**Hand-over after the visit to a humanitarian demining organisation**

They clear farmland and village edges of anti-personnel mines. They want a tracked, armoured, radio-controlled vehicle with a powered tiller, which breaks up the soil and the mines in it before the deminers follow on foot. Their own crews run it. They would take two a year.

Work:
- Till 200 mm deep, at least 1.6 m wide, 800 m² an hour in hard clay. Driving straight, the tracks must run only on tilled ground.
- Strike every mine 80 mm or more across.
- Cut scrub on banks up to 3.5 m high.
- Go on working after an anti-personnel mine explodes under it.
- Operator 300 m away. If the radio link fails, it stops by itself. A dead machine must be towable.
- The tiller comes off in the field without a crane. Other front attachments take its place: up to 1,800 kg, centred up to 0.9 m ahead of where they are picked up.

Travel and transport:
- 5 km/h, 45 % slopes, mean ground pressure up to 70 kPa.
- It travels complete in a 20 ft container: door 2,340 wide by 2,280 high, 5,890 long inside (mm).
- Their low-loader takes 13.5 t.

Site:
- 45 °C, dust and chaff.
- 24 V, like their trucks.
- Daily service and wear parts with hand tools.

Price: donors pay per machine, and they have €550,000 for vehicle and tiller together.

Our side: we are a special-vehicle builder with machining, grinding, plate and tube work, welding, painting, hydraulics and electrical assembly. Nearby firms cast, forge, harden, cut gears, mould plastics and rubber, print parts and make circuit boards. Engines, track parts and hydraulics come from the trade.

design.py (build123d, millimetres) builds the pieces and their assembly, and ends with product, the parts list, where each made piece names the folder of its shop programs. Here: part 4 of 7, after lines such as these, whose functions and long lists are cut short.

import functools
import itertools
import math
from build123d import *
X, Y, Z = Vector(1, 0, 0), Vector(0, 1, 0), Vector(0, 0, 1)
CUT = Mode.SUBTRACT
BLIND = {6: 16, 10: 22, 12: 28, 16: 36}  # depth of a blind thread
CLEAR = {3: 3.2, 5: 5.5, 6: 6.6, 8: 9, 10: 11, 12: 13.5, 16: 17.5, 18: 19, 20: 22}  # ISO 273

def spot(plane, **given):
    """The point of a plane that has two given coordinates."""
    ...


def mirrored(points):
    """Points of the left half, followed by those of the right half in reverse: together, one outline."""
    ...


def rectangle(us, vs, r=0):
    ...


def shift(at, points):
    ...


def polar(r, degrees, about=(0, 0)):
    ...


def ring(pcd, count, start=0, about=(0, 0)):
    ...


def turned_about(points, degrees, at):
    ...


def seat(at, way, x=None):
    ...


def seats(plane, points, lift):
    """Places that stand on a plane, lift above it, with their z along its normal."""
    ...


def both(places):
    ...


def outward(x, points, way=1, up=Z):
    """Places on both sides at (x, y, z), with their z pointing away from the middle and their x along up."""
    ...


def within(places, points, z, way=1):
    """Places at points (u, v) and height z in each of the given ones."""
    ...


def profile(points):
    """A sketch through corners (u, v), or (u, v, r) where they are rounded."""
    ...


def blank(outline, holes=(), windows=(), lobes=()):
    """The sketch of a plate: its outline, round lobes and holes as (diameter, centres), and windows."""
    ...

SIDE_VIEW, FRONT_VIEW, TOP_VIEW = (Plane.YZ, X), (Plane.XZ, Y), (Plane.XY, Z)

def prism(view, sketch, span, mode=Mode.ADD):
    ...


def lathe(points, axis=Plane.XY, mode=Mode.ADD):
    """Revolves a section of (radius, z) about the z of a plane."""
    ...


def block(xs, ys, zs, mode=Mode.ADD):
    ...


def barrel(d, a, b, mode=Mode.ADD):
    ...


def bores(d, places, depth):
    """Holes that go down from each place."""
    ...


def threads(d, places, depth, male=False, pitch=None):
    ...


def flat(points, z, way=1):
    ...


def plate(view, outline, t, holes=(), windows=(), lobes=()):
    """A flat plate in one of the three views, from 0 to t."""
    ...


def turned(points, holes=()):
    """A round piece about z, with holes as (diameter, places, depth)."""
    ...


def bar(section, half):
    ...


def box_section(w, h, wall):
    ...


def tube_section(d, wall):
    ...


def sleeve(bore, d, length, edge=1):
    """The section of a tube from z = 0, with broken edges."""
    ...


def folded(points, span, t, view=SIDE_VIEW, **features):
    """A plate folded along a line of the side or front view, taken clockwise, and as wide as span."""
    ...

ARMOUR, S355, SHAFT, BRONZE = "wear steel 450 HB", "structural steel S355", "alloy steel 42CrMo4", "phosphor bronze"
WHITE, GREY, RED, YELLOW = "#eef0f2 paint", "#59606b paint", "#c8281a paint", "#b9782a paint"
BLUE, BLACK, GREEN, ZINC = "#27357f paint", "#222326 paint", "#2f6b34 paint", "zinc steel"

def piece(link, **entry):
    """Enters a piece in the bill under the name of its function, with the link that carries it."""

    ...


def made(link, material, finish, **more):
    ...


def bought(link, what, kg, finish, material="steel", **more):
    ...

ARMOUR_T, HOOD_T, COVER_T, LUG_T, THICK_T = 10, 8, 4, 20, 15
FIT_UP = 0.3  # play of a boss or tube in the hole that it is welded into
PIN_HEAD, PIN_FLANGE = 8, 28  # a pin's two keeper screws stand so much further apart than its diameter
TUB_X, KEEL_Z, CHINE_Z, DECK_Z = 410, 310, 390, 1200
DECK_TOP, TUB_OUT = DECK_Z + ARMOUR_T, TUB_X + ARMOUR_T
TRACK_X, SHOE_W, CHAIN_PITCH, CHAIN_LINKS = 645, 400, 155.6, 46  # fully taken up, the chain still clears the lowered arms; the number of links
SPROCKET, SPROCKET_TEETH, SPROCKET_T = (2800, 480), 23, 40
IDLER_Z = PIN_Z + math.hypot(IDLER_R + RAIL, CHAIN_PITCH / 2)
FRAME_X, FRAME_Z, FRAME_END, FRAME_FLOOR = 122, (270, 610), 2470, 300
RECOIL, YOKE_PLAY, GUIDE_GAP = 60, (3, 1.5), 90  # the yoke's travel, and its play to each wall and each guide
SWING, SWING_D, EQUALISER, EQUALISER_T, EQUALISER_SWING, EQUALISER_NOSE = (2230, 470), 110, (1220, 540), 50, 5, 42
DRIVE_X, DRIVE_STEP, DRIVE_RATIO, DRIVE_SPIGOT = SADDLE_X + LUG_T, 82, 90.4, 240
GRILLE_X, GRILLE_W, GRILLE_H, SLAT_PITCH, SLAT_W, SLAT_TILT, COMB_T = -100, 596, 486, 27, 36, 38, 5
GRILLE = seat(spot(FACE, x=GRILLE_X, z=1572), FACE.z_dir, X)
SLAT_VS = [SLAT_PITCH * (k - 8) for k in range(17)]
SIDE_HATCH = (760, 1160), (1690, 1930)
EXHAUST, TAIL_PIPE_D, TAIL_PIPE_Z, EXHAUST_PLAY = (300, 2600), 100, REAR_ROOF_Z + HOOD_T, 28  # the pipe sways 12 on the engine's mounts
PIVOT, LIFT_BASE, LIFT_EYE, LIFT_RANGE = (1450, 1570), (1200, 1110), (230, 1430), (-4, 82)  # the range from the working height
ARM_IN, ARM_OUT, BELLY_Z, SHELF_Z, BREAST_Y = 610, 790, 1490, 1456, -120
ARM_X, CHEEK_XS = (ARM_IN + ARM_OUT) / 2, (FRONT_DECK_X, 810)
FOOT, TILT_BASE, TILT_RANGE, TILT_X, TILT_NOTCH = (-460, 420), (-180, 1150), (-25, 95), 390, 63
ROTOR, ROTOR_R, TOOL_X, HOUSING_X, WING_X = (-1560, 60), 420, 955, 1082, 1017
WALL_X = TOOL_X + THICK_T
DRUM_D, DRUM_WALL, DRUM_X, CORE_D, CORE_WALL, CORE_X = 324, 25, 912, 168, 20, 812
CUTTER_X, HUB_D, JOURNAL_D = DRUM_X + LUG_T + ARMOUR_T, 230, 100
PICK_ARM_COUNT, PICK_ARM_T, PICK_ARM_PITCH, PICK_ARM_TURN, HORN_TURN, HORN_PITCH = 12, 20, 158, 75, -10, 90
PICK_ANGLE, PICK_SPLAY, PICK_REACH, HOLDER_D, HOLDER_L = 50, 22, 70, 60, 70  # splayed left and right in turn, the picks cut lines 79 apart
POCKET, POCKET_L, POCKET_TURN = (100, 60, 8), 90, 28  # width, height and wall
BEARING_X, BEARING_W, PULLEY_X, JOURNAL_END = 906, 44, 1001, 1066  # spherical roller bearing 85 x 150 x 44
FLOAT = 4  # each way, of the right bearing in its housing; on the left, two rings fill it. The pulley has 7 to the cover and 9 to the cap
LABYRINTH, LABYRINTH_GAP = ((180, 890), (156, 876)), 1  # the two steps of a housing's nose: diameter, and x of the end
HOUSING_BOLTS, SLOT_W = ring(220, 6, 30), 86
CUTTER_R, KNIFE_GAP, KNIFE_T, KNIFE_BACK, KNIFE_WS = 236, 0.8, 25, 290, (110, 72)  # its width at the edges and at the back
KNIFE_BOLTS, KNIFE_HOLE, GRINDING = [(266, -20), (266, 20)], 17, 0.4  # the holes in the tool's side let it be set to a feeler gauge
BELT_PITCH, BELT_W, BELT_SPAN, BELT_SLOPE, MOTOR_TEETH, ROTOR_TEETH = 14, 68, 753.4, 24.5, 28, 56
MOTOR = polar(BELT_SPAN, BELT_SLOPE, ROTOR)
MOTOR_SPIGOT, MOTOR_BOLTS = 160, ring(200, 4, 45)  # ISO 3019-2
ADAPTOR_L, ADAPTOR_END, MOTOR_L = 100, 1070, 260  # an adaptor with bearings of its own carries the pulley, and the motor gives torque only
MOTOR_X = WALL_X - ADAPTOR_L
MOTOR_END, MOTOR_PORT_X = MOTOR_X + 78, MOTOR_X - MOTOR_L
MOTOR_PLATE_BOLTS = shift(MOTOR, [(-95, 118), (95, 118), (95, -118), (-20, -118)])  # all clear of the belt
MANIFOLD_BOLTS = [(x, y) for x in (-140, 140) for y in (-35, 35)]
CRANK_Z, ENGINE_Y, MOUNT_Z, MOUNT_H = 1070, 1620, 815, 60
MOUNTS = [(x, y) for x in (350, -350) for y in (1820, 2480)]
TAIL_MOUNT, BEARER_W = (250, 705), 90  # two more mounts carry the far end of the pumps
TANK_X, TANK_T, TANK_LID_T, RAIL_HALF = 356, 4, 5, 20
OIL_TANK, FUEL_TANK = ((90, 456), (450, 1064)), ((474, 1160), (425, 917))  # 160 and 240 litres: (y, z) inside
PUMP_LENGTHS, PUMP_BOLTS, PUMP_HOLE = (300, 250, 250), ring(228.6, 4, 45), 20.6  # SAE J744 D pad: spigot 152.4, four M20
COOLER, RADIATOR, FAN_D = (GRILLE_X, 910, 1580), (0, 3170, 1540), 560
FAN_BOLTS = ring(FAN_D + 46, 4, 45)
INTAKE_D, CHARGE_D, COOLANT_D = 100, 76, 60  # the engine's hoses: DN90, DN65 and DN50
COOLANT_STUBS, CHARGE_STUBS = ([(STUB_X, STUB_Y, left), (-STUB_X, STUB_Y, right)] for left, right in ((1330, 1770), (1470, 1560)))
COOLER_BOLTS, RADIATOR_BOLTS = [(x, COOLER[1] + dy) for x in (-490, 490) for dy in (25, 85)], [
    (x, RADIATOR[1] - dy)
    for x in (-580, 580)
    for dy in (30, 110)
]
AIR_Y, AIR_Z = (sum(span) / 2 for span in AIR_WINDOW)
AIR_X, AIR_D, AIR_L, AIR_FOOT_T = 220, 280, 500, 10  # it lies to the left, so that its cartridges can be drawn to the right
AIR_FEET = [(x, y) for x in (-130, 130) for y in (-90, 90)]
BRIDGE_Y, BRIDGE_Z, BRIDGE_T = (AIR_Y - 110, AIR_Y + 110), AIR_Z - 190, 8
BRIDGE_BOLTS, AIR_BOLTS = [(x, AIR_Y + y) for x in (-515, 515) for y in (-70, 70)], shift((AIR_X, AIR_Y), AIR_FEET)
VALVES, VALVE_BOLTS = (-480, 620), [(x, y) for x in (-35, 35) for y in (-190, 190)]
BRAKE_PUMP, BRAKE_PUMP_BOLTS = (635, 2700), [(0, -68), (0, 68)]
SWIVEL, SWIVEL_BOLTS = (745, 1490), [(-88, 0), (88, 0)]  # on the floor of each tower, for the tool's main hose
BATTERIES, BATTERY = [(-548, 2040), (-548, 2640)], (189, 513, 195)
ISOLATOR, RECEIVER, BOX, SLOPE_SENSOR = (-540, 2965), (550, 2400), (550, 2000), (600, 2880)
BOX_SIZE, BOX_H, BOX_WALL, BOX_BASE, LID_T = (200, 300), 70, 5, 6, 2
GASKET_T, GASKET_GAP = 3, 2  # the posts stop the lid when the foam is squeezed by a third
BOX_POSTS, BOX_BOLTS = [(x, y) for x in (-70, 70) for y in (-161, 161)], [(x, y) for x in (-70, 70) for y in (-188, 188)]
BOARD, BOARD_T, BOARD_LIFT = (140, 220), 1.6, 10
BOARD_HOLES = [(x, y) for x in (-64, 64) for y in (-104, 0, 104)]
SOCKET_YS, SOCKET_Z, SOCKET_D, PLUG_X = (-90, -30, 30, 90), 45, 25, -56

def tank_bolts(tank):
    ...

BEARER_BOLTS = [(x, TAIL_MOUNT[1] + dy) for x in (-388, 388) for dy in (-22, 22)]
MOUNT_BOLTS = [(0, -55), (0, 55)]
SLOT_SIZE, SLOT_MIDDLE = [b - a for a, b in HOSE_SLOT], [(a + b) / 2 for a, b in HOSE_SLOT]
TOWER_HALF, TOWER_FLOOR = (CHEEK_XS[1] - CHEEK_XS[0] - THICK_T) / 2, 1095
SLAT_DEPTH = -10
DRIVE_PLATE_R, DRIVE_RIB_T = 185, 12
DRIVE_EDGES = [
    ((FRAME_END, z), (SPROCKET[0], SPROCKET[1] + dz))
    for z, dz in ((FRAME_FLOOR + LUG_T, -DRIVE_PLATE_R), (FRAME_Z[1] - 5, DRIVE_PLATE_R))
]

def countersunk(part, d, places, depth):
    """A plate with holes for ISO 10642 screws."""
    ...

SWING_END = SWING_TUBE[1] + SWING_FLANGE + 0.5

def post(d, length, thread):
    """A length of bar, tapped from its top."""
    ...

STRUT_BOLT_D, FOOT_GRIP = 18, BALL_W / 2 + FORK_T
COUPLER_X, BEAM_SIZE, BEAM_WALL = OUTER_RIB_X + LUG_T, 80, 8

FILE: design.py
def wire_knife(stock=0):
    r, (edge, back) = CUTTER_R + KNIFE_GAP, (w / 2 for w in KNIFE_WS)
    tip = math.sqrt(r**2 - edge**2)
    lean = (edge - back) / (KNIFE_BACK - tip)
    outline = [(tip - 5, -edge - 5 * lean), (KNIFE_BACK, -back, 6), (KNIFE_BACK, back, 6), (tip - 5, edge + 5 * lean)]
    return plate(TOP_VIEW, outline, KNIFE_T, [(2 * (r - stock), [(0, 0)]), (12, KNIFE_BOLTS)])


@made("tool", ARMOUR, "steel")
def make_wire_knife():
    """A bed knife, ground hollow to the teeth's circle. Its bevelled flanks give it two edges of 60 degrees, one for each sense of turning."""
    return wire_knife()


# ---------------------------------------------------------------- rotor and its drive


@made("rotor", S355, RED)
def make_drum():
    return bar(tube_section(DRUM_D, DRUM_WALL), DRUM_X)


@made("rotor", S355, RED)
def make_core_tube():
    return bar(tube_section(CORE_D, CORE_WALL), CORE_X)

@made("rotor", S355, RED)
def make_drum_disc():
    """Butts on the drum's end and closes it tight; the raw tubes have no fit, and a jig centres them."""
    return plate(TOP_VIEW, None, LUG_T, [(HUB_D + FIT_UP, [(0, 0)])], lobes=[(DRUM_D, [(0, 0)])])


def cutter_disc(stock=0):
    gullets = [[polar(CUTTER_R + 14, a), polar(200, a + 2), polar(205, a + 24), polar(CUTTER_R + 14, a + 42), polar(CUTTER_R + 40, a + 21)] for a in range(0, 360, 45)]
    return plate(TOP_VIEW, None, ARMOUR_T, [(HUB_D + FIT_UP, [(0, 0)])], gullets, [(2 * (CUTTER_R + stock), [(0, 0)])])


@made("rotor", ARMOUR, RED)
def make_cutter_disc():
    """The lands of its eight teeth are ground with the bearing seats, after welding, and so run true to them."""
    return cutter_disc()


@made("rotor", S355, RED)
def make_rotor_hub():
    """z = 0 butts on the core tube. Its stepped mouth closes round the housing's nose as the labyrinth."""
    r, bore, length = HUB_D / 2, (JOURNAL_D + FIT_UP) / 2, CUTTER_X - CORE_X
    (mouth, step), (throat, floor) = ((d / 2 + LABYRINTH_GAP, x - FLOAT - LABYRINTH_GAP - CORE_X) for d, x in LABYRINTH)
    weld = [(bore + 6, floor), (bore, floor - 6), (bore, 6), (bore + 6, 0)]
    return turned([(r - 1, 0), (r, 1), (r, length - 1), (r - 1, length), (mouth + 1, length), (mouth, length - 1), (mouth, step), (throat, step), (throat, floor), *weld])


@made("rotor", S355, RED)
def make_weight_pocket():
    """Offcuts of bar are welded into these until the rotor is balanced to G16 (0.24 kg m)."""
    return bar(box_section(*POCKET), POCKET_L / 2)


# DIN 6885: shaft, width, height, depth in the shaft, length, and x of the shaft's end. Under the taper bushes, which carry the torque, the keys only back them
JOURNAL_KEY, ADAPTOR_KEY, MOTOR_KEY = (80, 22, 14, 9, 63, JOURNAL_END), (55, 16, 10, 6, 63, ADAPTOR_END), (45, 14, 9, 5.5, 63, MOTOR_END)


def key_x(key):
    return key[5] - 2 - key[4] / 2


def key_shape(key):
    d, w, h, depth, length, _ = key
    with BuildSketch(Plane.YZ.offset(d / 2 - depth)) as sketch:
        SlotOverall(length, w, rotation=90)
    return sketch.sketch, h


def keyway(key, origin):
    sketch, h = key_shape(key)
    extrude(Pos(0, 0, key_x(key) - origin) * sketch, h, dir=X, mode=CUT)


def parallel_key(key):
    with BuildPart() as part:
        extrude(*key_shape(key), dir=X)
    return part.part


JOURNAL_SEAT = 85.02  # m5, ground


@made("rotor", SHAFT, "steel")
def make_journal():
    """z = 0 is its shoulder for the bearing; behind it, it is the labyrinth's last ring, and is welded into the hub at both faces."""
    plug, fit, r, z0, end = JOURNAL_D / 2, JOURNAL_SEAT / 2, JOURNAL_KEY[0] / 2, CORE_X - BEARING_X - 10, JOURNAL_END - BEARING_X
    section = [
        (0, z0), (plug - 2, z0), (plug, z0 + 2), (plug, -1), (plug - 1, 0),
        (fit, 0), (fit, BEARING_W - 3), (r, BEARING_W - 1), (r, end - 1), (r - 1, end), (0, end),
    ]
    with BuildPart() as part:
        lathe(section)
        keyway(JOURNAL_KEY, BEARING_X)
    return part.part


HOLDER_BACK = (PICK_REACH + HOLDER_L / 2) * math.cos(math.radians(PICK_SPLAY))


def holder_point(ahead=0, aside=0):
    """A point of a pick arm, so far ahead of a holder's middle toward the pick's tip, and so far outward of it."""
    return polar(aside, PICK_ANGLE - 90, polar(ahead - HOLDER_BACK, PICK_ANGLE, (ROTOR_R, 0)))


@made("rotor", ARMOUR, RED)
def make_pick_arm():
    """Half a star, with two horns: it is laid on the drum from the side, so that the raw tube's scatter does no harm."""
    valley, first = 205, HORN_TURN - HORN_PITCH / 2
    tip = [(*holder_point(ahead, -HOLDER_D / 2), 4) for ahead in (-HOLDER_L / 2, HOLDER_L / 2 - 4)]
    corners = [polar(valley, first), *tip, (*polar(valley, first + HORN_PITCH), 80), *turned_about(tip, HORN_PITCH, (0, 0)), polar(valley, first + 180)]
    other_half = turned_about(rectangle((-250, 250), (-50, 4)), first, (0, 0))
    return plate(TOP_VIEW, corners, PICK_ARM_T, [(DRUM_D, [(0, 0)])], [other_half])


@made("rotor", S355, RED)
def make_pick_gusset():
    return plate(FRONT_VIEW, [(DRUM_D / 2, 0), (320, 0), (320, 6), (DRUM_D / 2 + 8, 50), (DRUM_D / 2, 50)], ARMOUR_T)


@made("rotor", SHAFT, RED)
def make_pick_holder():
    return turned(sleeve(25, HOLDER_D, HOLDER_L, 2))


CLIP_GROOVE = 23.9  # DIN 471 for 25


@bought("rotor", "round-shank pick, shank 25, tungsten carbide tip", 0.85, "steel")
def make_pick():
    shank = [
        (0, -HOLDER_L - 8), (11, -HOLDER_L - 8), (12.4, -HOLDER_L - 5), (12.4, -HOLDER_L - 1.6),
        (CLIP_GROOVE / 2, -HOLDER_L - 1.6), (CLIP_GROOVE / 2, -HOLDER_L - 0.3), (12.4, -HOLDER_L - 0.3), (12.4, 0),
    ]
    return turned(shank + [(24, 0), (24, 9), (17, 15), (17, 34), (10, 52), (8, 60), (0, PICK_REACH)])


@bought("rotor", "DIN 471 circlip 25 x 1.2", 0.002, "blackened steel", "spring steel", flexible=True)
def make_pick_clip():
    return plate(TOP_VIEW, None, 1.2, [(CLIP_GROOVE, [(0, 0)])], [rectangle((0, 20), (-2, 2))], [(32, [(0, 0)])])


BEARING = "sealed spherical roller bearing BS2-2217-2RS, 85 x 150 x 44"  # 325 kN static; it aligns itself by half a degree


@bought("rotor", BEARING, 1.5, "steel")
def make_bearing_inner_ring():
    return turned([(42.5, 2), (44.5, 0), (52, 0), (52, 6), (62, 12), (62, 32), (52, 38), (52, 44), (44.5, 44), (42.5, 42)])


@bought("tool", BEARING, 1.5, "steel")
def make_bearing_outer_ring():
    return turned([(52.1, 0), (73, 0), (75, 2), (75, 42), (73, 44), (52.1, 44), (52.1, 38.05), (62.1, 32.05), (62.1, 11.95), (52.1, 5.95)])


HOUSING_FLANGE, CAP_T, SPACER_D = 12, 10, 98
# Grease goes in at the flange's rim, and along the wall into the labyrinth's first chamber: diameter, place, depth
GREASE_PORT = seat((-130, 0, HOUSING_FLANGE / 2), -X)
HOUSING_GREASE = [(8, flat([(-82.5, 0)], HOUSING_FLANGE), HOUSING_FLANGE + WALL_X - LABYRINTH[0][1]), (5, [GREASE_PORT], 47.5)]


@made("tool", S355, GREY)
def make_bearing_housing():
    """z = 0 lies on the tool's side. Its nose runs in the rotor's hub: three throttles of 1 mm with two chambers full of grease between."""
    (wide, step), (narrow, end) = ((d / 2, x - WALL_X) for d, x in LABYRINTH)
    lip, floor = JOURNAL_D / 2 + LABYRINTH_GAP, BEARING_X - FLOAT - WALL_X
    section = [
        (lip, end), (narrow - 1, end), (narrow, end + 1), (narrow, step), (wide - 1, step), (wide, step + 1), (wide, 0),
        (130, 0), (130, HOUSING_FLANGE), (76, HOUSING_FLANGE), (75, HOUSING_FLANGE - 1), (75, floor), (lip, floor),
    ]
    return turned(section, [(CLEAR[12], flat(HOUSING_BOLTS, HOUSING_FLANGE), HOUSING_FLANGE), *HOUSING_GREASE, (6, [GREASE_PORT], BLIND[6])])


@made("tool", S355, GREY)
def make_bearing_cap():
    z, mouth = BEARING_X + BEARING_W + FLOAT - WALL_X - HOUSING_FLANGE + 0.1, SPACER_D / 2 + LABYRINTH_GAP
    disc = turned([(66, z), (73.9, z), (74.9, z + 1), (74.9, 0), (130, 0), (130, CAP_T), (mouth, CAP_T), (mouth, 0), (66, 0)])
    return countersunk(disc, 12, flat(HOUSING_BOLTS, CAP_T), CAP_T)


@made("tool", S355, "steel")
def make_locating_ring():
    return plate(TOP_VIEW, None, FLOAT, [(134, [(0, 0)])], lobes=[(149.4, [(0, 0)])])


@made("rotor", S355, "steel")
def make_pulley_spacer():
    """Between the bearing and the taper bush, which holds both on the journal. The right one is faced to bring its pulley in line with the motor's."""
    return turned(sleeve(JOURNAL_KEY[0] + 0.1, SPACER_D, PULLEY_X - BEARING_X - BEARING_W))


def belt_radius(teeth):
    """To the tips of a pulley's teeth, on which the belt lies."""
    return teeth * BELT_PITCH / math.pi / 2 - 1.4


ROTOR_TAPER, MOTOR_TAPER = (127, 65), (85.7, 45)  # large diameter and length of the bushes; 4 degrees a side
ROTOR_PULLEY = f"toothed pulley 14M-{ROTOR_TEETH}-{BELT_W} with taper clamp bush 3525, bore 80, 5000 Nm by friction"
MOTOR_PULLEY = f"toothed pulley 14M-{MOTOR_TEETH}-{BELT_W}, flanged, with taper clamp bush 2517, bore 55, 1300 Nm by friction"


def cone(taper):
    d, length = taper
    return [(0, 0), (d / 2 - length * math.tan(math.radians(4)), 0), (d / 2, length), (0, length)]


def pulley(teeth, taper, flanges):
    r = belt_radius(teeth)
    with BuildSketch() as rim:
        Circle(r)
        with PolarLocations(r, teeth):
            add(profile([(1, -5.2), (-6, -2.8), (-6, 2.8), (1, 5.2)]), mode=CUT)
    with BuildPart() as part:
        prism(TOP_VIEW, rim.sketch, (0, BELT_W + 6))
        for z in (0, BELT_W + 4) if flanges else ():
            barrel(2 * r + 14, (0, 0, z), (0, 0, z + 2))
        barrel(min(2 * r - 30, 190), (0, 0, taper[1]), (0, 0, BELT_W + 6), CUT)
        lathe(cone(taper), mode=CUT)
    return part.part


def keyed_bore(key):
    bore, w, h, depth, *_ = key
    return blank(rectangle((0, bore / 2 - depth + h + 0.3), (-w / 2, w / 2)), lobes=[(bore, [(0, 0)])])


def taper_bush(taper, key):
    with BuildPart() as part:
        lathe(cone(taper))
        prism(TOP_VIEW, keyed_bore(key), (0, taper[1]), CUT)
        block((-taper[0], 0), (-1, 1), (0, taper[1]), CUT)
    return part.part


@bought("rotor", ROTOR_PULLEY, 17, "blackened steel")
def make_rotor_pulley():
    return pulley(ROTOR_TEETH, ROTOR_TAPER, False)


@bought("rotor", ROTOR_PULLEY, 3, "steel")
def make_rotor_bush():
    return taper_bush(ROTOR_TAPER, JOURNAL_KEY)


@bought("tool rotor", MOTOR_PULLEY, 3, "blackened steel")
def make_motor_pulley():
    return pulley(MOTOR_TEETH, MOTOR_TAPER, True)


@bought("tool rotor", MOTOR_PULLEY, 1.2, "steel")
def make_motor_bush():
    return taper_bush(MOTOR_TAPER, ADAPTOR_KEY)


@bought("tool", f"toothed belt 14M-2100-{BELT_W}, carbon cord", 1.1, "black rubber", "rubber")
def make_belt():

    def loop(lift):
        a, b = belt_radius(ROTOR_TEETH) + lift, belt_radius(MOTOR_TEETH) + lift
        angle = math.degrees(math.acos((a - b) / BELT_SPAN))
        corners = [polar(a, angle), polar(b, angle, (BELT_SPAN, 0)), polar(b, -angle, (BELT_SPAN, 0)), polar(a, -angle)]
        with BuildSketch() as sketch:
            with BuildLine():
                Line(*corners[:2])
                ThreePointArc(corners[1], (BELT_SPAN + b, 0), corners[2])
                Line(*corners[2:])
                ThreePointArc(corners[3], (-a, 0), corners[0])
            make_face()
        return sketch.sketch

    with BuildPart() as part:
        prism(SIDE_VIEW, loop(4.2), (-BELT_W / 2, BELT_W / 2))
        prism(SIDE_VIEW, loop(0.05), (-BELT_W / 2, BELT_W / 2), CUT)
    return part.part


@bought("rotor", "DIN 6885 key A 22 x 14 x 63", 0.14, "steel")
def make_rotor_key():
    return parallel_key(JOURNAL_KEY)


@bought("tool rotor", "DIN 6885 key A 14 x 9 x 63", 0.06, "steel")
def make_motor_key():
    return parallel_key(MOTOR_KEY)


@bought("tool rotor", "DIN 6885 key A 16 x 10 x 63", 0.08, "steel")
def make_adaptor_key():
    return parallel_key(ADAPTOR_KEY)


JACK_SEATS = [seat((side * (WALL_X + LUG_T / 2), MOTOR[0] + 125, MOTOR[1]), Y, X) for side in (1, -1)]
JACK_TAP, JACK_GAP = seat((LUG_T / 2, MOTOR[0] + 125, MOTOR[1]), Y), 16


@made("tool", S355, GREY)
def make_motor_plate():
    """Slides on its slots to tension the belt."""
    y, z = MOTOR
    slots = [rectangle((u - 13, u + 13), (v - 7.25, v + 7.25), 7) for u, v in MOTOR_PLATE_BOLTS]
    with BuildPart() as part:
        prism(
            SIDE_VIEW,
            blank(
                rectangle((y - 125, y + 125), (z - 140, z + 140), 15),
                [(MOTOR_SPIGOT, [MOTOR]), (16, [(y + u, z + v) for u, v in MOTOR_BOLTS])],
                slots,
            ),
            (0, LUG_T),
        )
        bores(12, [JACK_TAP], BLIND[12])
    return part.part


SLOT_WASHER_T = 5


@bought("tool", "DIN 6340 hardened washer 13 x 35 x 5", 0.03, ZINC)
def make_slot_washer():
    return turned(sleeve(13, 35, SLOT_WASHER_T, 0.5))


@made("tool", S355, GREY)
def make_jack_block():
    return plate(FRONT_VIEW, rectangle((-LUG_T / 2, 18), (-30, 30)), THICK_T, [(CLEAR[12], [(0, 0)])])


TOOL_MOTOR = "bent-axis piston motor 125 cc, 350 bar, with cross-port relief valves and speed pickup"


@bought("tool", TOOL_MOTOR, 29, BLACK)
def make_tool_motor():
    with BuildPart() as part:
        lathe(
            [
                (0, 60 - MOTOR_L), (70, 60 - MOTOR_L), (75, -120), (75, 0), (79.9, 0), (79.9, 9), (78.9, 10),
                (27.6, 10), (27.6, -29), (45.1, -29), (45.1, -101), (0, -101),
            ]
        )
        prism(TOP_VIEW, blank(rectangle((-90, 90), (-90, 90), 18), [(CLEAR[16], MOTOR_BOLTS), (100, [(0, 0)])]), (-20, 0))
        block((-55, 55), (-75, 75), (-MOTOR_L, 65 - MOTOR_L))
    return part.part


@bought("tool rotor", TOOL_MOTOR, 6, "steel")
def make_tool_motor_shaft():
    r, end = MOTOR_KEY[0] / 2, MOTOR_END - MOTOR_X
    shoulder = end - MOTOR_KEY[4] - 4
    with BuildPart() as part:
        lathe([(0, -100), (45, -100), (45, -30), (27.5, -30), (27.5, shoulder), (r, shoulder), (r, end - 1), (r - 1, end), (0, end)])
        keyway(MOTOR_KEY, MOTOR_X)
    return part.part


# The belt pulls 13.4 kN at 350 bar with its pretension, 40 from the shoulder: 33 MPa in the shaft, and 23 kN on the front bearing
ADAPTOR = "overhung load adaptor for an ISO 3019-2 flange of 160, two sealed taper roller bearings, bore 45, shaft 55, 20 kN at 40 from the shoulder"


@bought("tool", ADAPTOR, 9, BLACK)
def make_adaptor_housing():
    """z = 0 lies on the motor's plate; the motor's screws pass through both flanges."""
    r, back = MOTOR_SPIGOT / 2, -ADAPTOR_L
    flange = blank(rectangle((-90, 90), (-90, 90), 18), [(CLEAR[16], MOTOR_BOLTS)])
    with BuildPart() as part:
        lathe([(0, back), (75, back), (75, 0), (r - 0.1, 0), (r - 0.1, 9), (r - 1, 10), (65, 10), (65, 26), (0, 26)])
        prism(TOP_VIEW, blank(None, [(CLEAR[16], MOTOR_BOLTS)], lobes=[(34, MOTOR_BOLTS)]), (back, 0))
        for z in (back, -20):
            prism(TOP_VIEW, flange, (z, z + 20))
        seat_and_bearings = [(r + 1, back), (r, back + 1), (r, back + 10.5), (35.1, back + 10.5), (35.1, -76), (50.1, -76), (50.1, -10), (32.6, -10)]
        lathe([(0, back), *seat_and_bearings, (32.6, 26), (0, 26)], mode=CUT)
    return part.part


@bought("tool rotor", ADAPTOR, 4, "steel")
def make_adaptor_shaft():
    r, end, shoulder = ADAPTOR_KEY[0] / 2, ADAPTOR_END - WALL_X, PULLEY_X - WALL_X - 3
    mouth = MOTOR_END - MOTOR_KEY[4] - 4 - WALL_X
    with BuildPart() as part:
        lathe([(0, mouth), (35, mouth), (35, -75), (50, -75), (50, -11), (32.5, -11), (32.5, shoulder), (r, shoulder), (r, end - 1), (r - 1, end), (0, end)])
        prism(TOP_VIEW, keyed_bore(MOTOR_KEY), (mouth, MOTOR_END - WALL_X + 2), CUT)
        keyway(ADAPTOR_KEY, WALL_X)
    return part.part


@bought("tool", "hydraulic multi-coupler, 2 x DN25, 1 x DN12 and a 7-pole plug, 420 bar, with tees below", 11, ZINC)
def make_manifold():
    with BuildPart() as part:
        block((-158, 158), (-50, 50), (0, 20))
        block((-120, 120), (-45, 45), (20, 60))
        block((-118, 118), (-28, 28), (-50, 0))
        bores(CLEAR[10], flat(MANIFOLD_BOLTS, 20), 20)
    return part.part


# ---------------------------------------------------------------- machinery under the hoods


def tank_shell(tank):
    low, high = tank[1]
    return folded([(TANK_X, high), (TANK_X, low), (-TANK_X, low), (-TANK_X, high)], tank[0], TANK_T, FRONT_VIEW, radius=8)


def tank_end(tank):
    low, high = tank[1]
    return plate(FRONT_VIEW, mirrored([(TANK_X + TANK_T, low - TANK_T, 12), (TANK_X + TANK_T, high)]), TANK_T)


def tank_lid(tank, holes):
    return plate(
        TOP_VIEW, rectangle((-406, 406), (tank[0][0] - TANK_T, tank[0][1] + TANK_T), 10), TANK_LID_T, [(CLEAR[10], tank_bolts(tank)), *holes]
    )


OIL_FILTER, OIL_FILLER, OIL_SUCTIONS, OIL_DRAIN = (-255, 355), (145, 380), [(8, 325), (-102, 230)], (288, 335)
FUEL_FILLER, FUEL_SENDER = (270, 830), (-270, 560)
OIL_PORTS, FUEL_PORTS = [OIL_FILLER, *OIL_SUCTIONS, OIL_DRAIN], [FUEL_FILLER, FUEL_SENDER]
PORT, FILTER_PORT, PORT_T = (80, 120, 142), (136, 176, 198), 12  # bore, circle of three screws, flange
FITTING_BOLTS, FILTER_BOLTS = (ring(port[1], 3, 30) for port in (PORT, FILTER_PORT))
OIL_LID, FUEL_LID = (tank[1][1] + TANK_LID_T for tank in (OIL_TANK, FUEL_TANK))
FILLER_STAY = 450, FUEL_FILLER[1]


def tank_boss(port):
    """Welded on all round, so that the lid closes its threads."""
    bore, circle, flange = port
    return plate(TOP_VIEW, None, PORT_T, [(bore, [(0, 0)]), (6, ring(circle, 3, 30))], lobes=[(flange, [(0, 0)])])


@made("hull", S355, BLACK)
def make_fitting_boss():
    return tank_boss(PORT)


@made("hull", S355, BLACK)
def make_filter_boss():
    return tank_boss(FILTER_PORT)


@made("hull", S355, BLACK)
def make_oil_tank_shell():
    return tank_shell(OIL_TANK)


@made("hull", S355, BLACK)
def make_oil_tank_end():
    return tank_end(OIL_TANK)


@made("hull", S355, BLACK)
def make_oil_tank_lid():
    return tank_lid(OIL_TANK, [(PORT[0], OIL_PORTS), (FILTER_PORT[0], [OIL_FILTER])])


@made("hull", S355, BLACK)
def make_fuel_tank_shell():
    return tank_shell(FUEL_TANK)


@made("hull", S355, BLACK)
def make_fuel_tank_end():
    return tank_end(FUEL_TANK)


@made("hull", S355, BLACK)
def make_fuel_tank_lid():
    return tank_lid(FUEL_TANK, [(PORT[0], FUEL_PORTS), (CLEAR[10], BEARER_BOLTS)])


def tank_fitting(below, above, port=PORT):
    """A unit on a three-screw flange with its gasket; below and above are (diameter, length)."""
    _, circle, flange = port
    section = [
        (0, -below[1]), (below[0] / 2, -below[1]), (below[0] / 2, 0), (flange / 2, 0), (flange / 2, 6),
        (above[0] / 2, 6), (above[0] / 2, above[1] - 5), (above[0] / 2 - 5, above[1]), (0, above[1]),
    ]
    return turned(section, [(CLEAR[6], flat(ring(circle, 3, 30), 6), 6)])


@bought("hull", "tank-top return filter, 10 micron, 400 L/min, port DN38", 7, "aluminium", "aluminium")
def make_return_filter():
    return tank_fitting((130, 380), (144, 205), FILTER_PORT)


@bought("hull", "filler breather with resistive oil level and temperature sensors, 5 V", 0.9, BLACK)
def make_oil_filler():
    """Ends just under the duct's hatch."""
    return tank_fitting((50, 400), (76, 200))


@bought("hull", "suction pipe DN63 with strainer and elbow", 3.4, ZINC)
def make_suction_pipe():
    return tank_fitting((76, 585), (88, 105))


@bought("hull", "case drain pipe DN32 with diffuser and elbow", 1.6, ZINC)
def make_drain_pipe():
    return tank_fitting((42, 400), (56, 80))


@bought("hull", "fuel filler neck with stay and vented cap", 3.5, BLACK)
def make_fuel_filler():
    """Ends behind the left side hatch."""
    x, deck = FILLER_STAY[0] - FUEL_FILLER[0], DECK_TOP - FUEL_LID - PORT_T
    with BuildPart() as part:
        add(tank_fitting((66, 40), (80, SIDE_HATCH[1][0] - FUEL_LID - PORT_T)))
        block((0, x + 15), (-20, 20), (deck, deck + 6))
        bores(CLEAR[8], flat([(x, 0)], deck + 6), 6)
    return part.part


@bought("hull", "fuel pickup with resistive level sender, 5 V", 0.7, ZINC)
def make_fuel_sender():
    return tank_fitting((36, 495), (60, 36))


@bought(
    "hull", "captive rubber engine mount M16, 400 kg, with steel stops 4 mm off in every direction", 1.9, ZINC,
    threads=threads(16, flat([(0, 0)], MOUNT_H), 30),
)
def make_engine_mount():
    with BuildPart() as part:
        prism(TOP_VIEW, blank(rectangle((-45, 45), (-72, 72), 25), [(CLEAR[10], MOUNT_BOLTS)]), (0, 6))
        lathe([(0, 6), (41, 6), (41, 40), (30, 48), (30, 52), (38, 52), (38, MOUNT_H), (0, MOUNT_H)])
        bores(16, flat([(0, 0)], MOUNT_H), 30)
    return part.part


TAIL_MOUNTS = [seat((side * TAIL_MOUNT[0], TAIL_MOUNT[1], FUEL_LID + LUG_T), Z, Y) for side in (1, -1)]
MOUNT_SEATS = flat(MOUNTS, MOUNT_Z) + TAIL_MOUNTS


@made("hull", S355, BLACK)
def make_pump_bearer():
    """Spans the fuel tank from rail to rail."""
    y, taps = TAIL_MOUNT[1], [tuple(p.origin)[:2] for p in within(TAIL_MOUNTS, MOUNT_BOLTS, 0)]
    return plate(TOP_VIEW, rectangle((-406, 406), (y - BEARER_W / 2, y + BEARER_W / 2)), LUG_T, [(CLEAR[10], BEARER_BOLTS), (10, taps)])


ENGINE = Plane((0, ENGINE_Y, CRANK_Z))
BELL_CIRCLE = ring(428.6, 12, 15)  # SAE 3 flywheel housing, bore 409.6
BELL_BOLTS = [seat((u, 0, v), -Y) for u, v in BELL_CIRCLE]
SILENCER_BOLTS = [(EXHAUST[0] - 110, y) for y in (330, 870)]
SILENCER_Z, FOOT_T = 570, 20


@bought(
    "hull", "diesel engine John Deere 6068, 6.8 L, 186 kW at 2200 rpm, with 24 V starter, 100 A alternator, ECU and sensors", 735,
    GREEN, "cast iron", threads=threads(10, BELL_BOLTS, 24) + threads(10, flat(SILENCER_BOLTS, SILENCER_Z), 24),
)
def make_engine():
    foot = MOUNT_Z + MOUNT_H - CRANK_Z
    feet = [(x, y - ENGINE_Y) for x, y in MOUNTS]
    with BuildPart() as part:
        prism(  # sump, block, head, rocker cover
            FRONT_VIEW,
            profile(mirrored([(120, -370), (150, -200), (200, -150), (200, 40), (150, 140), (150, 440), (110, 450), (100, 540, 20)])),
            (130, 1020),
        )
        lathe([(0, 40), (204.8, 40), (204.8, 0), (230, 0), (230, 100), (190, 140), (0, 140)], seat((0, 0, 0), Y))  # flywheel housing
        block((-170, 170), (1020, 1060), (-140, 330))  # timing case
        barrel(220, (0, 1060, 0), (0, 1100, 0))  # damper
        barrel(130, (0, 1060, 260), (0, 1105, 260))  # water pump
        barrel(80, (185, 200, 390), (185, 950, 390))  # exhaust manifold
        barrel(170, (230, 470, 440), (230, 550, 440))  # turbine
        barrel(70, (230, 400, 440), (230, 470, 440))
        barrel(180, (230, 330, 440), (230, 400, 440))  # compressor
        block((-210, -150), (220, 930), (340, 420))  # inlet manifold
        barrel(120, (-250, 290, 0), (-250, 560, 0))  # starter
        barrel(150, (-215, 900, 210), (-215, 1060, 210))  # alternator
        block((-190, -150), (380, 640), (130, 310))  # ECU
        for y in (560, 680):
            barrel(100, (240, y, -60), (240, y, 130))  # oil and fuel filters
        for x, y in SILENCER_BOLTS:
            block((100, x + 25), (y - 25, y + 25), (500, SILENCER_Z))
        for x, y in feet:
            block((math.copysign(140, x), math.copysign(390, x)), (y - 40, y + 40), (foot, foot + FOOT_T))
            block((math.copysign(140, x), math.copysign(290, x)), (y - 12, y + 12), (foot, foot + 70))
        bores(CLEAR[16], flat(feet, foot + FOOT_T), FOOT_T)
        bores(10, BELL_BOLTS + flat(SILENCER_BOLTS, SILENCER_Z), 24)
    return part.part


PUMP_PLATE_T, PUMP_FLANGE = 20, 20
PUMP_SEATS = [seat((0, ENGINE_Y - PUMP_PLATE_T - sum(PUMP_LENGTHS[:k]), CRANK_Z), -Y, X) for k in range(4)]


@bought("hull", "pump drive plate SAE 3 to SAE D, with elastic flywheel coupling", 34, BLACK, threads=threads(20, flat(PUMP_BOLTS, 0), PUMP_PLATE_T + 6))
def make_pump_drive():
    section = [
        (76.2, 0), (230, 0), (230, -PUMP_PLATE_T), (204.6, -PUMP_PLATE_T), (204.6, -26),
        (150, -26), (150, -59), (22.3, -59), (22.3, -14), (76.2, -14),
    ]
    return turned(section, [(CLEAR[10], flat(BELL_CIRCLE, 0), PUMP_PLATE_T), (20, flat(PUMP_BOLTS, 0), PUMP_PLATE_T + 6)])


def pump(length, body, through_drive=True):
    """A pump on an SAE D pad with its splined shaft; the next one bolts to its back."""
    with BuildPart() as part:
        lathe([(0, -55), (22.2, -55), (22.2, -12), (76.1, -12), (76.1, 0), (0, 0)])
        prism(TOP_VIEW, blank(rectangle((-102, 102), (-102, 102), 20), [(PUMP_HOLE, PUMP_BOLTS)]), (0, PUMP_FLANGE))
        prism(TOP_VIEW, profile(rectangle((-body, body), (-62, 62), 15)), (PUMP_FLANGE, length - 26 * through_drive))
        if through_drive:
            prism(TOP_VIEW, profile(rectangle((-62, 62), (-105, 125), 15)), (PUMP_FLANGE + 20, length - 46))  # swash housing and solenoids
            prism(TOP_VIEW, blank(rectangle((-102, 102), (-102, 102), 20), [(20, PUMP_BOLTS)]), (length - 26, length))
            bores(152.4, flat([(0, 0)], length), 14)
            bores(44.6, flat([(0, 0)], length), 58)
    return part.part


@bought(
    "hull",
    "closed-circuit piston pump 130 cc with charge pump 34 cc, 350 bar, 24 V proportional control, pressure sensor",
    82, BLACK, threads=threads(20, flat(PUMP_BOLTS, PUMP_LENGTHS[0]), 26),
)
def make_tool_pump():
    with BuildPart() as part:
        add(pump(PUMP_LENGTHS[0], 135))
        block((-195, -115), (-120, -40), (160, 220))  # the charge pump's inlet elbow
    return part.part


@bought(
    "hull", "closed-circuit piston pump 56 cc, 420 bar, 24 V proportional control, with bypass screws for towing", 44,
    BLACK, threads=threads(20, flat(PUMP_BOLTS, PUMP_LENGTHS[1]), 26),
)
def make_travel_pump():
    return pump(PUMP_LENGTHS[1], 115)


SERVICE_PUMP_L = 200


@bought("hull", "tandem gear pump 38 + 45 cc, 210 bar", 22, "aluminium", "aluminium")
def make_service_pump():
    return pump(SERVICE_PUMP_L, 62, False)


BRACKET_Y, BRACKET_Z = PUMP_SEATS[3].origin.Y - PUMP_FLANGE - THICK_T, FUEL_LID + LUG_T + MOUNT_H + FOOT_T


@made("hull", S355, BLACK)
def make_pump_bracket():
    """On the last pump's screws; it takes the stack's overhang off the flanges and the flywheel housing."""
    x, z = TAIL_MOUNT[0] + 40, CRANK_Z
    outline = mirrored([(112, z - 108, 20), (112, BRACKET_Z), (x, BRACKET_Z), (x, BRACKET_Z + 45), (112, z + 108, 20)])
    return plate(FRONT_VIEW, outline, THICK_T, [(CLEAR[20], shift((0, z), PUMP_BOLTS))], [rectangle((-64, 64), (z - 64, z + 64), 16)])


@made("hull", S355, BLACK)
def make_bracket_foot():
    return plate(TOP_VIEW, rectangle((-40, 40), (-38, BRACKET_Y + THICK_T - TAIL_MOUNT[1])), FOOT_T, [(CLEAR[16], [(0, 0)])])


@bought("hull", "exhaust silencer with spark arrester and tail pipe", 19, "stainless steel", "stainless steel")
def make_silencer():
    x, y, z = EXHAUST[0], EXHAUST[1] - ENGINE_Y, SILENCER_Z + 115
    with BuildPart() as part:
        lathe([(0, 0), (80, 0), (100, 20), (100, 780), (80, 800), (0, 800)], seat((x + 20, 250, z), Y))
        barrel(TAIL_PIPE_D, (x, y, z), (x, y, TAIL_PIPE_Z - CRANK_Z))
        barrel(TAIL_PIPE_D - 4, (x, y, z + 105), (x, y, TAIL_PIPE_Z - CRANK_Z), CUT)
        for u, v in SILENCER_BOLTS:
            block((u - 20, x + 30), (v - 25, v + 25), (SILENCER_Z, SILENCER_Z + 8))
            block((x - 20, x + 30), (v - 25, v + 25), (SILENCER_Z, z))
        bores(CLEAR[10], flat(SILENCER_BOLTS, SILENCER_Z + 8), 8)
    return part.part


FAN_RING = 90


def cooling_pack(size, depth, plenum, floor, bolts):
    """A finned core from z = 0 to depth, with its tanks and foot, and a shroud that spreads the fan's air over all of it; y is up."""
    w, h = size[0] / 2, size[1] / 2
    r, neck = FAN_D / 2 + 6, depth + plenum
    ring_end = neck + FAN_RING
    with BuildPart() as part:
        block((-w, w), (-h, h), (0, depth))
        with Locations(*[(0, v, 0) for v in range(30 - int(h), int(h) - 20, 24)]):
            Box(2 * w - 100, 10, 16, mode=CUT)
        for wall, mode in ((0, Mode.ADD), (2, CUT)):
            ends = (depth, max(w - 50, r + 8), h), (neck - wall, r + 8, r + 8)
            loft([Plane.XY.offset(z) * profile(rectangle((wall - u, u - wall), (wall - v, v - wall))) for z, u, v in ends], mode=mode)
        barrel(2 * r, (0, 0, neck - 2), (0, 0, neck), CUT)
        lathe([(r, neck), (r + 4, neck), (r + 4, ring_end - 12), (r + 32, ring_end - 12), (r + 32, ring_end), (r, ring_end)])
        bores(10, flat(FAN_BOLTS, ring_end), 12)
        block((min(u for u, _ in bolts) - 25, max(u for u, _ in bolts) + 25), (floor, floor + 10), (0, depth))
        block((-w + 20, w - 20), (floor, -h), (20, depth - 20))
        bores(CLEAR[10], [seat((u, floor + 10, v), Y) for u, v in bolts], 10)
    return part.part


COOLER_SEAT, RADIATOR_SEAT = seat(COOLER, Y, -X), seat(RADIATOR, -Y, X)
COOLER_DEPTHS, RADIATOR_DEPTHS = (110, 30), (140, 110)  # core and plenum
FAN_SEATS = [p.offset(sum(depths) + FAN_RING) for p, depths in ((COOLER_SEAT, COOLER_DEPTHS), (RADIATOR_SEAT, RADIATOR_DEPTHS))]


def foot_holes(place, bolts):
    return [(p.X, p.Z) for p in (place.to_local_coords(Vector(x, y, 0)) for x, y in bolts)]


@bought(
    "hull", "hydraulic oil cooler 60 kW with 1.5 bar bypass and fan shroud", 52, "aluminium", "aluminium",
    threads=threads(10, flat(FAN_BOLTS, sum(COOLER_DEPTHS) + FAN_RING), 12),
)
def make_oil_cooler():
    return cooling_pack((640, 580), *COOLER_DEPTHS, DECK_TOP - COOLER[2], foot_holes(COOLER_SEAT, COOLER_BOLTS))


@bought(
    "hull", "radiator and charge-air cooler, 130 kW at 5 m3/s, with plenum and fan shroud", 92, "aluminium", "aluminium",
    threads=threads(10, flat(FAN_BOLTS, sum(RADIATOR_DEPTHS) + FAN_RING), 12),
)
def make_radiator():
    with BuildPart() as part:
        add(cooling_pack((1080, 620), *RADIATOR_DEPTHS, DECK_TOP - RADIATOR[2], foot_holes(RADIATOR_SEAT, RADIATOR_BOLTS)))
        for d, stubs in ((COOLANT_D, COOLANT_STUBS), (CHARGE_D, CHARGE_STUBS)):
            for mouth in (RADIATOR_SEAT.to_local_coords(Vector(p)) for p in stubs):
                barrel(d, mouth, mouth - Z * 50)
    return part.part


FAN_DRIVE = f"reversible hydraulic fan drive, gear motor 19 cc, 210 bar, with fan {FAN_D} for 2800 rpm and guard"


@bought("hull", FAN_DRIVE, 8, BLACK)
def make_fan_motor():
    with BuildPart() as part:
        lathe([(10.1, -8), (39.9, -8), (39.9, 0), (48, 0), (48, 120), (0, 120), (0, 61), (20.1, 61), (20.1, 19), (10.1, 19)])
        spider = [polar(r, a + da) for a in range(45, 405, 90) for r, da in ((FAN_D / 2 + 38, -3), (FAN_D / 2 + 38, 3), (70, 20), (70, 70))]
        prism(TOP_VIEW, blank(spider, [(CLEAR[10], FAN_BOLTS), (60, [(0, 0)])]), (0, 8))
        for r in range(58, FAN_D // 2 + 4, 13):
            prism(TOP_VIEW, tube_section(2 * r + 6, 3), (1, 4))  # finger guard
    return part.part


@bought("fan", FAN_DRIVE, 2.5, "black plastic", "PA6-GF30")
def make_fan():
    with BuildPart() as part:
        lathe([(0, -62), (60, -62), (60, -12), (10, -12), (10, 20), (20, 20), (20, 60), (0, 60)])
        for angle in range(0, 360, 45):
            with Locations(Rot(0, 0, angle) * Pos(FAN_D / 4 + 20, 0, -37) * Rot(32, 0, 0)):
                Box(FAN_D / 2 - 46, 84, 4)
    return part.part


@made("hull", S355, BLACK)
def make_air_cleaner_bridge():
    low = DECK_TOP
    line = [(-545, low), (-470, low), (-400, BRIDGE_Z), (400, BRIDGE_Z), (470, low), (545, low)]
    holes = [(CLEAR[10], [(*p, low) for p in BRIDGE_BOLTS]), (CLEAR[8], [(*p, BRIDGE_Z) for p in AIR_BOLTS])]
    return folded(line, BRIDGE_Y, BRIDGE_T, FRONT_VIEW, holes=holes, radius=12)


AIR_FOOT_Z = BRIDGE_Z + BRIDGE_T - AIR_Z
AIR_TAPS = flat(AIR_FEET, AIR_FOOT_Z, -1)


@bought(
    "hull", "air cleaner for 15 m3/min with cyclone, main cartridge 220 x 400 and safety cartridge, in band clamps", 9, "black plastic", "PP",
    threads=threads(8, AIR_TAPS, AIR_FOOT_T),
)
def make_air_cleaner():
    """Its lid looks to the right. The cartridges leave by the right louvre door."""
    r, end = AIR_D / 2, AIR_L / 2
    with BuildPart() as part:
        lathe([(0, -end), (r - 20, -end), (r - 10, 80 - end), (r, 80 - end), (r, end - 20), (r - 20, end), (0, end)], seat((0, 0, 0), X))
        for x, _ in AIR_FEET[::2]:
            block((x - 20, x + 20), (-108, 108), (AIR_FOOT_Z, AIR_FOOT_Z + AIR_FOOT_T))
            block((x - 20, x + 20), (-50, 50), (AIR_FOOT_Z, -40))
        bores(8, AIR_TAPS, AIR_FOOT_T)
    return part.part


@bought(
    "hull",
    "proportional valve block, 5 sections (lift with float and reducing valve, tilt, two fans, brake release with shuttle) and a fan reverser, "
    "relief at 210 bar, coils 24 V 0.8 A",
    34, ZINC,
)
def make_valve_block():
    with BuildPart() as part:
        block((-52, 52), (-210, 210), (0, 12))
        block((-50, 50), (-165, 165), (12, 130))
        for y in range(-120, 121, 60):
            barrel(42, (28, y, 130), (28, y, 200))
        bores(CLEAR[10], flat(VALVE_BOLTS, 12), 12)
    return part.part


@bought("hull", "hand pump with reservoir and shut-off valve, 30 bar, to release travel brakes", 4, RED)
def make_brake_pump():
    """Behind the left door: it lifts both brakes of a dead machine for towing."""
    with BuildPart() as part:
        block((-40, 40), (-82, 82), (0, 6))
        prism(TOP_VIEW, profile(rectangle((-40, 40), (-50, 50), 10)), (6, 80))
        barrel(24, (0, 30, 80), (0, 30, 105))
        barrel(16, (0, 40, 98), (0, -50, 125))  # socket for the lever
        bores(CLEAR[8], flat(BRAKE_PUMP_BOLTS, 6), 6)
    return part.part


@bought("hull", "hose swivel elbow DN25, 420 bar, on a foot", 2.8, ZINC)
def make_hose_swivel():
    x, z = SWIVEL[0] - ARM_X, SLOT_MIDDLE[1] - TOWER_FLOOR
    with BuildPart() as part:
        block((-100, 100), (-25, 25), (0, 8))
        block((x - 45, x - 25), (-25, 25), (8, z))
        barrel(60, (x - 45, 0, z), (x + 25, 0, z))
        bores(CLEAR[8], flat(SWIVEL_BOLTS, 8), 8)
    return part.part


# ---------------------------------------------------------------- electrics

POLES = (-50, -210), (50, -210)
STRAP_W, STRAP_T, STRAP_BOLTS, TRAY_X = 50, 3, [(x, 0) for x in (-122, 122)], 138

RECEIVER_BOLTS, ISOLATOR_BOLTS = [(x, y) for x in (-45, 45) for y in (-105, 105)], [(-45, 0), (45, 0)]
SLOPE_SENSOR_BOLTS = [(0, -42), (0, 42)]


@bought("hull", "lead-acid battery 12 V 120 Ah, 513 x 189", 34, "black plastic", "PP")
def make_battery():
    w, l, h = BATTERY
    with BuildPart() as part:
        prism(TOP_VIEW, profile(rectangle((-w / 2, w / 2), (-l / 2, l / 2), 8)), (0, h))
        for p in POLES:
            barrel(19, (*p, h), (*p, h + 22))
    return part.part


@made("hull", S355, WHITE)
def make_battery_tray():
    w, l = (s / 2 + 0.3 for s in BATTERY[:2])
    return plate(TOP_VIEW, rectangle((-TRAY_X, TRAY_X), (-l - 16, l + 16), 10), ARMOUR_T, [(8, STRAP_BOLTS)], [rectangle((-w, w), (-l, l), 6)])


STRAP_X, STRAP_R = BATTERY[0] / 2 + 5, 4


@made("hull", "mild steel S235", ZINC)
def make_battery_strap():
    x, h = STRAP_X, BATTERY[2]
    line = [(-TRAY_X, ARMOUR_T), (-x, ARMOUR_T), (-x, h), (x, h), (x, ARMOUR_T), (TRAY_X, ARMOUR_T)]
    return folded(line, (-STRAP_W / 2, STRAP_W / 2), STRAP_T, FRONT_VIEW, holes=[(CLEAR[8], [(*p, ARMOUR_T) for p in STRAP_BOLTS])], radius=STRAP_R)


@bought("hull", "battery isolator 24 V 250 A with 30 A and 150 A fuses", 0.7, "red plastic", "PA6")
def make_isolator():
    with BuildPart() as part:
        block((-58, 58), (-30, 30), (0, 6))
        block((-32, 32), (-30, 30), (6, 60))
        block((-6, 6), (-26, 26), (60, 84))
        bores(CLEAR[8], flat(ISOLATOR_BOLTS, 6), 6)
    return part.part


@bought("hull", "two-axis slope sensor with gyro and CAN, 24 V 0.1 A", 0.3, "black plastic", "PA6")
def make_slope_sensor():
    """Tells the controller how the hull leans, before it tips."""
    with BuildPart() as part:
        block((-30, 30), (-54, 54), (0, 6))
        block((-30, 30), (-30, 30), (6, 40))
        bores(CLEAR[8], flat(SLOPE_SENSOR_BOLTS, 6), 6)
    return part.part


@bought("hull", "radio remote receiver with CAN and two stop relays, PL d, 24 V 0.8 A", 1.6, "#e0b010 plastic", "PA6")
def make_receiver():
    with BuildPart() as part:
        block((-62, 62), (-120, 120), (0, 6))
        prism(TOP_VIEW, profile(rectangle((-62, 62), (-88, 88), 12)), (6, 70))
        bores(CLEAR[8], flat(RECEIVER_BOLTS, 6), 6)
    return part.part


BOX_FLOOR = Plane((*BOX, DECK_TOP + BOX_BASE))
SOCKET_SEATS = [seat((-BOX_SIZE[0] / 2, y, SOCKET_Z), -X) for y in SOCKET_YS]


@made("hull", S355, GREY)
def make_box_base():
    w, l = (s / 2 for s in BOX_SIZE)
    return plate(TOP_VIEW, rectangle((-w - 8, w + 8), (-l - 54, l + 54), 10), BOX_BASE, [(CLEAR[8], BOX_BOLTS), (3, BOARD_HOLES)])


@made("hull", S355, GREY)
def make_box_wall():
    with BuildPart() as part:
        prism(TOP_VIEW, box_section(*BOX_SIZE, BOX_WALL), (0, BOX_H - GASKET_GAP))
        bores(SOCKET_D, SOCKET_SEATS, BOX_WALL)
    return part.part


@made("hull", S355, GREY)
def make_box_post():
    return post(14, BOX_H, 6)


@made("hull", "foam", "black rubber")
def make_box_gasket():
    with BuildPart() as part:
        prism(TOP_VIEW, box_section(*BOX_SIZE, BOX_WALL), (0, GASKET_T))
    return part.part


def lid(t, windows=()):
    """Its screws stand outside the gasket."""
    w, l = BOX_SIZE[0] / 2, BOX_POSTS[-1][1] + 12
    return plate(TOP_VIEW, rectangle((-w, w), (-l, l), 2 * BOX_WALL), t, [(CLEAR[6], BOX_POSTS)], windows)


@made("hull", "PC", "clear")
def make_box_lid():
    """The board's lamps show through it, and it stands the exhaust's heat."""
    return lid(LID_T)


@made("hull", S355, GREY)
def make_lid_frame():
    x, y = (s / 2 - 34 for s in BOX_SIZE)
    return lid(BOX_BASE, [rectangle((-x, x), (-y, y), 10)])


@bought(
    "hull", "sealed circular connector M25, 26 poles, 7.5 A", 0.08, "#4d5335 paint",
    "aluminium", threads=threads(SOCKET_D, [Plane.XY], 8, male=True, pitch=1.5),
)
def make_box_socket():
    return turned([(0, -12), (10, -12), (10, -8), (SOCKET_D / 2, -8), (SOCKET_D / 2, 0), (17, 0), (17, 5), (15, 5), (15, 26), (0, 26)])


@bought(
    "hull", "hexagon spacer M3 x 10, male and female", 0.002, "brass", "brass",
    threads=threads(3, [Plane.XY], 5, male=True) + threads(3, flat([(0, 0)], BOARD_LIFT), 7),
)
def make_board_spacer():
    with BuildPart() as part:
        prism(TOP_VIEW, profile(ring(6.35, 6)), (0, BOARD_LIFT))
        barrel(3, (0, 0, -5), (0, 0, 0))
        bores(3, flat([(0, 0)], BOARD_LIFT), 7)
    return part.part


@made("hull", "FR4", "green")
def make_controller_board():
    w, l = (s / 2 for s in BOARD)
    return plate(TOP_VIEW, rectangle((-w, w), (-l, l)), BOARD_T, [(CLEAR[3], BOARD_HOLES)])


# ---------------------------------------------------------------- screws

HEXAGON = {6: (10, 4), 8: (13, 5.3), 10: (16, 6.4), 12: (18, 7.5), 16: (24, 10), 18: (27, 11.5), 20: (30, 12.5)}  # across flats, height


@functools.cache
def make_screw(name):
    standard, d, length = SCREWS[name][1:4]
    with BuildPart() as part:
        if standard == "ISO10642":
            lathe([(0, -length), (d / 2, -length), (d / 2, -0.62 * d), (1.12 * d, 0), (0, 0)])
        elif standard == "ISO4017":
            prism(TOP_VIEW, profile(ring(HEXAGON[d][0] / math.cos(math.pi / 6), 6)), (0, HEXAGON[d][1]))
            barrel(d, (0, 0, -length), (0, 0, 0))
        else:
            head, h = (1.5 * d, d) if standard == "ISO4762" else (5.6, 2.4)
            lathe([(0, -length), (d / 2, -length), (d / 2, 0), (head / 2, 0), (head / 2, h), (0, h)])
            prism(TOP_VIEW, profile(ring(0.9 * d, 6)), (h / 2, h), CUT)
    part.part.label = name
    return part.part


def nut(d, h, collar=0):
    with BuildPart() as part:
        prism(TOP_VIEW, profile(ring(HEXAGON[d][0] / math.cos(math.pi / 6), 6)), (0, h))
        if collar:
            barrel(1.4 * d, (0, 0, h), (0, 0, h + collar))
        bores(d, flat([(0, 0)], h + collar), h + collar)
    return part.part


@piece("hull", bought="ISO4032 M10")
def make_ring_nut():
    return nut(10, 8.4)


@piece("equaliser", bought="ISO7040 M10")
def make_thrust_nut():
    return nut(10, 8.4, 3)


@bought("tool", "self-locking hexagon nut M18, class 10", 0.05, ZINC, threads=threads(STRUT_BOLT_D, flat([(0, 0)], 18.5), 18.5))
def make_strut_nut():
    return nut(STRUT_BOLT_D, 15, 3.5)


def crosswise(t, *ys, x=0, z=0):
    """Where plates of the front view lie, drawn for the left side: there, and turned round onto the right."""
    return [Pos(x, y, z) for y in ys] + [Pos(-x, y + t, z) * Rot(0, 0, 180) for y in ys]


def on_deck(*points):
    return flat(points, DECK_TOP)


def on_tracks(points, x=0):
    return [seat((side * TRACK_X + x, *p), X if x >= 0 else -X, Z) for side in (1, -1) for p in points]


def on_skin(skin, y):
    return Pos(spot(skin, x=0, y=y)) * Rot(skin.y_dir.get_angle(Y), 0, 0)


def under_tank(tank):
    """A tank's rail on the left, and turned over onto the right."""
    return [Pos(0, 0, tank[1][1] - THICK_T / 2) * Rot(0, a, 0) * Pos(TUB_X - RAIL_HALF, 0, -THICK_T / 2) for a in (0, 180)]


def drive_ribs():
    """Flush with the lower and the upper edge of the drive plate; turned over on the right."""
    edges = [Pos(0, *p) * Rot(math.degrees(math.atan2(q[1] - p[1], q[0] - p[0])), 0, 0) for p, q in DRIVE_EDGES]
    middles = [edge * Pos(0, 0, way * DRIVE_RIB_T / 2) for edge, way in zip(edges, (1, -1))]
    return [middle * Rot(0, a, 0) * Pos(DRIVE_X, 0, -DRIVE_RIB_T / 2) for a in (0, 180) for middle in middles]


def idler_guides():
    """Above and below the yoke on one wall of each frame, and turned over onto the other."""
    middles = [track * Pos(0, 0, IDLER_Z + way * (GUIDE_GAP + LUG_T) / 2) for track in TRACKS for way in (1, -1)]
    return [middle * Rot(0, a, 0) * Pos(FRAME_X, 0, -LUG_T / 2) for middle in middles for a in (0, 180)]


def keeper_screws(pins, d):
    return within(pins, ring(d + PIN_FLANGE, 2), PIN_HEAD)


def covered(plane, points, skin, cover=COVER_T):
    return both(seats(plane, points, skin + cover))


TRACKS, ARMS = [Pos(side * TRACK_X, 0, 0) for side in (1, -1)], [Pos(side * ARM_X, 0, 0) for side in (1, -1)]
DRIVES, SWING_CAPS, GRILLE_SEAT = outward(DRIVE_X, [SPROCKET]), outward(SWING_END, [SWING]), GRILLE.offset(HOOD_T)
SLATS = [GRILLE_SEAT.location * Pos(0, v, SLAT_DEPTH) * Rot(90 + SLAT_TILT, 0, 0) for v in SLAT_VS]
PIVOT_PINS, LIFT_BASE_PINS = (outward(CHEEK_XS[1] + THICK_T, [at]) for at in (PIVOT, LIFT_BASE))
LIFT_ROD_PINS, FOOT_PINS = outward(ARM_OUT + ARMOUR_T, [LIFT_EYE]), outward(COUPLER_X, [FOOT])
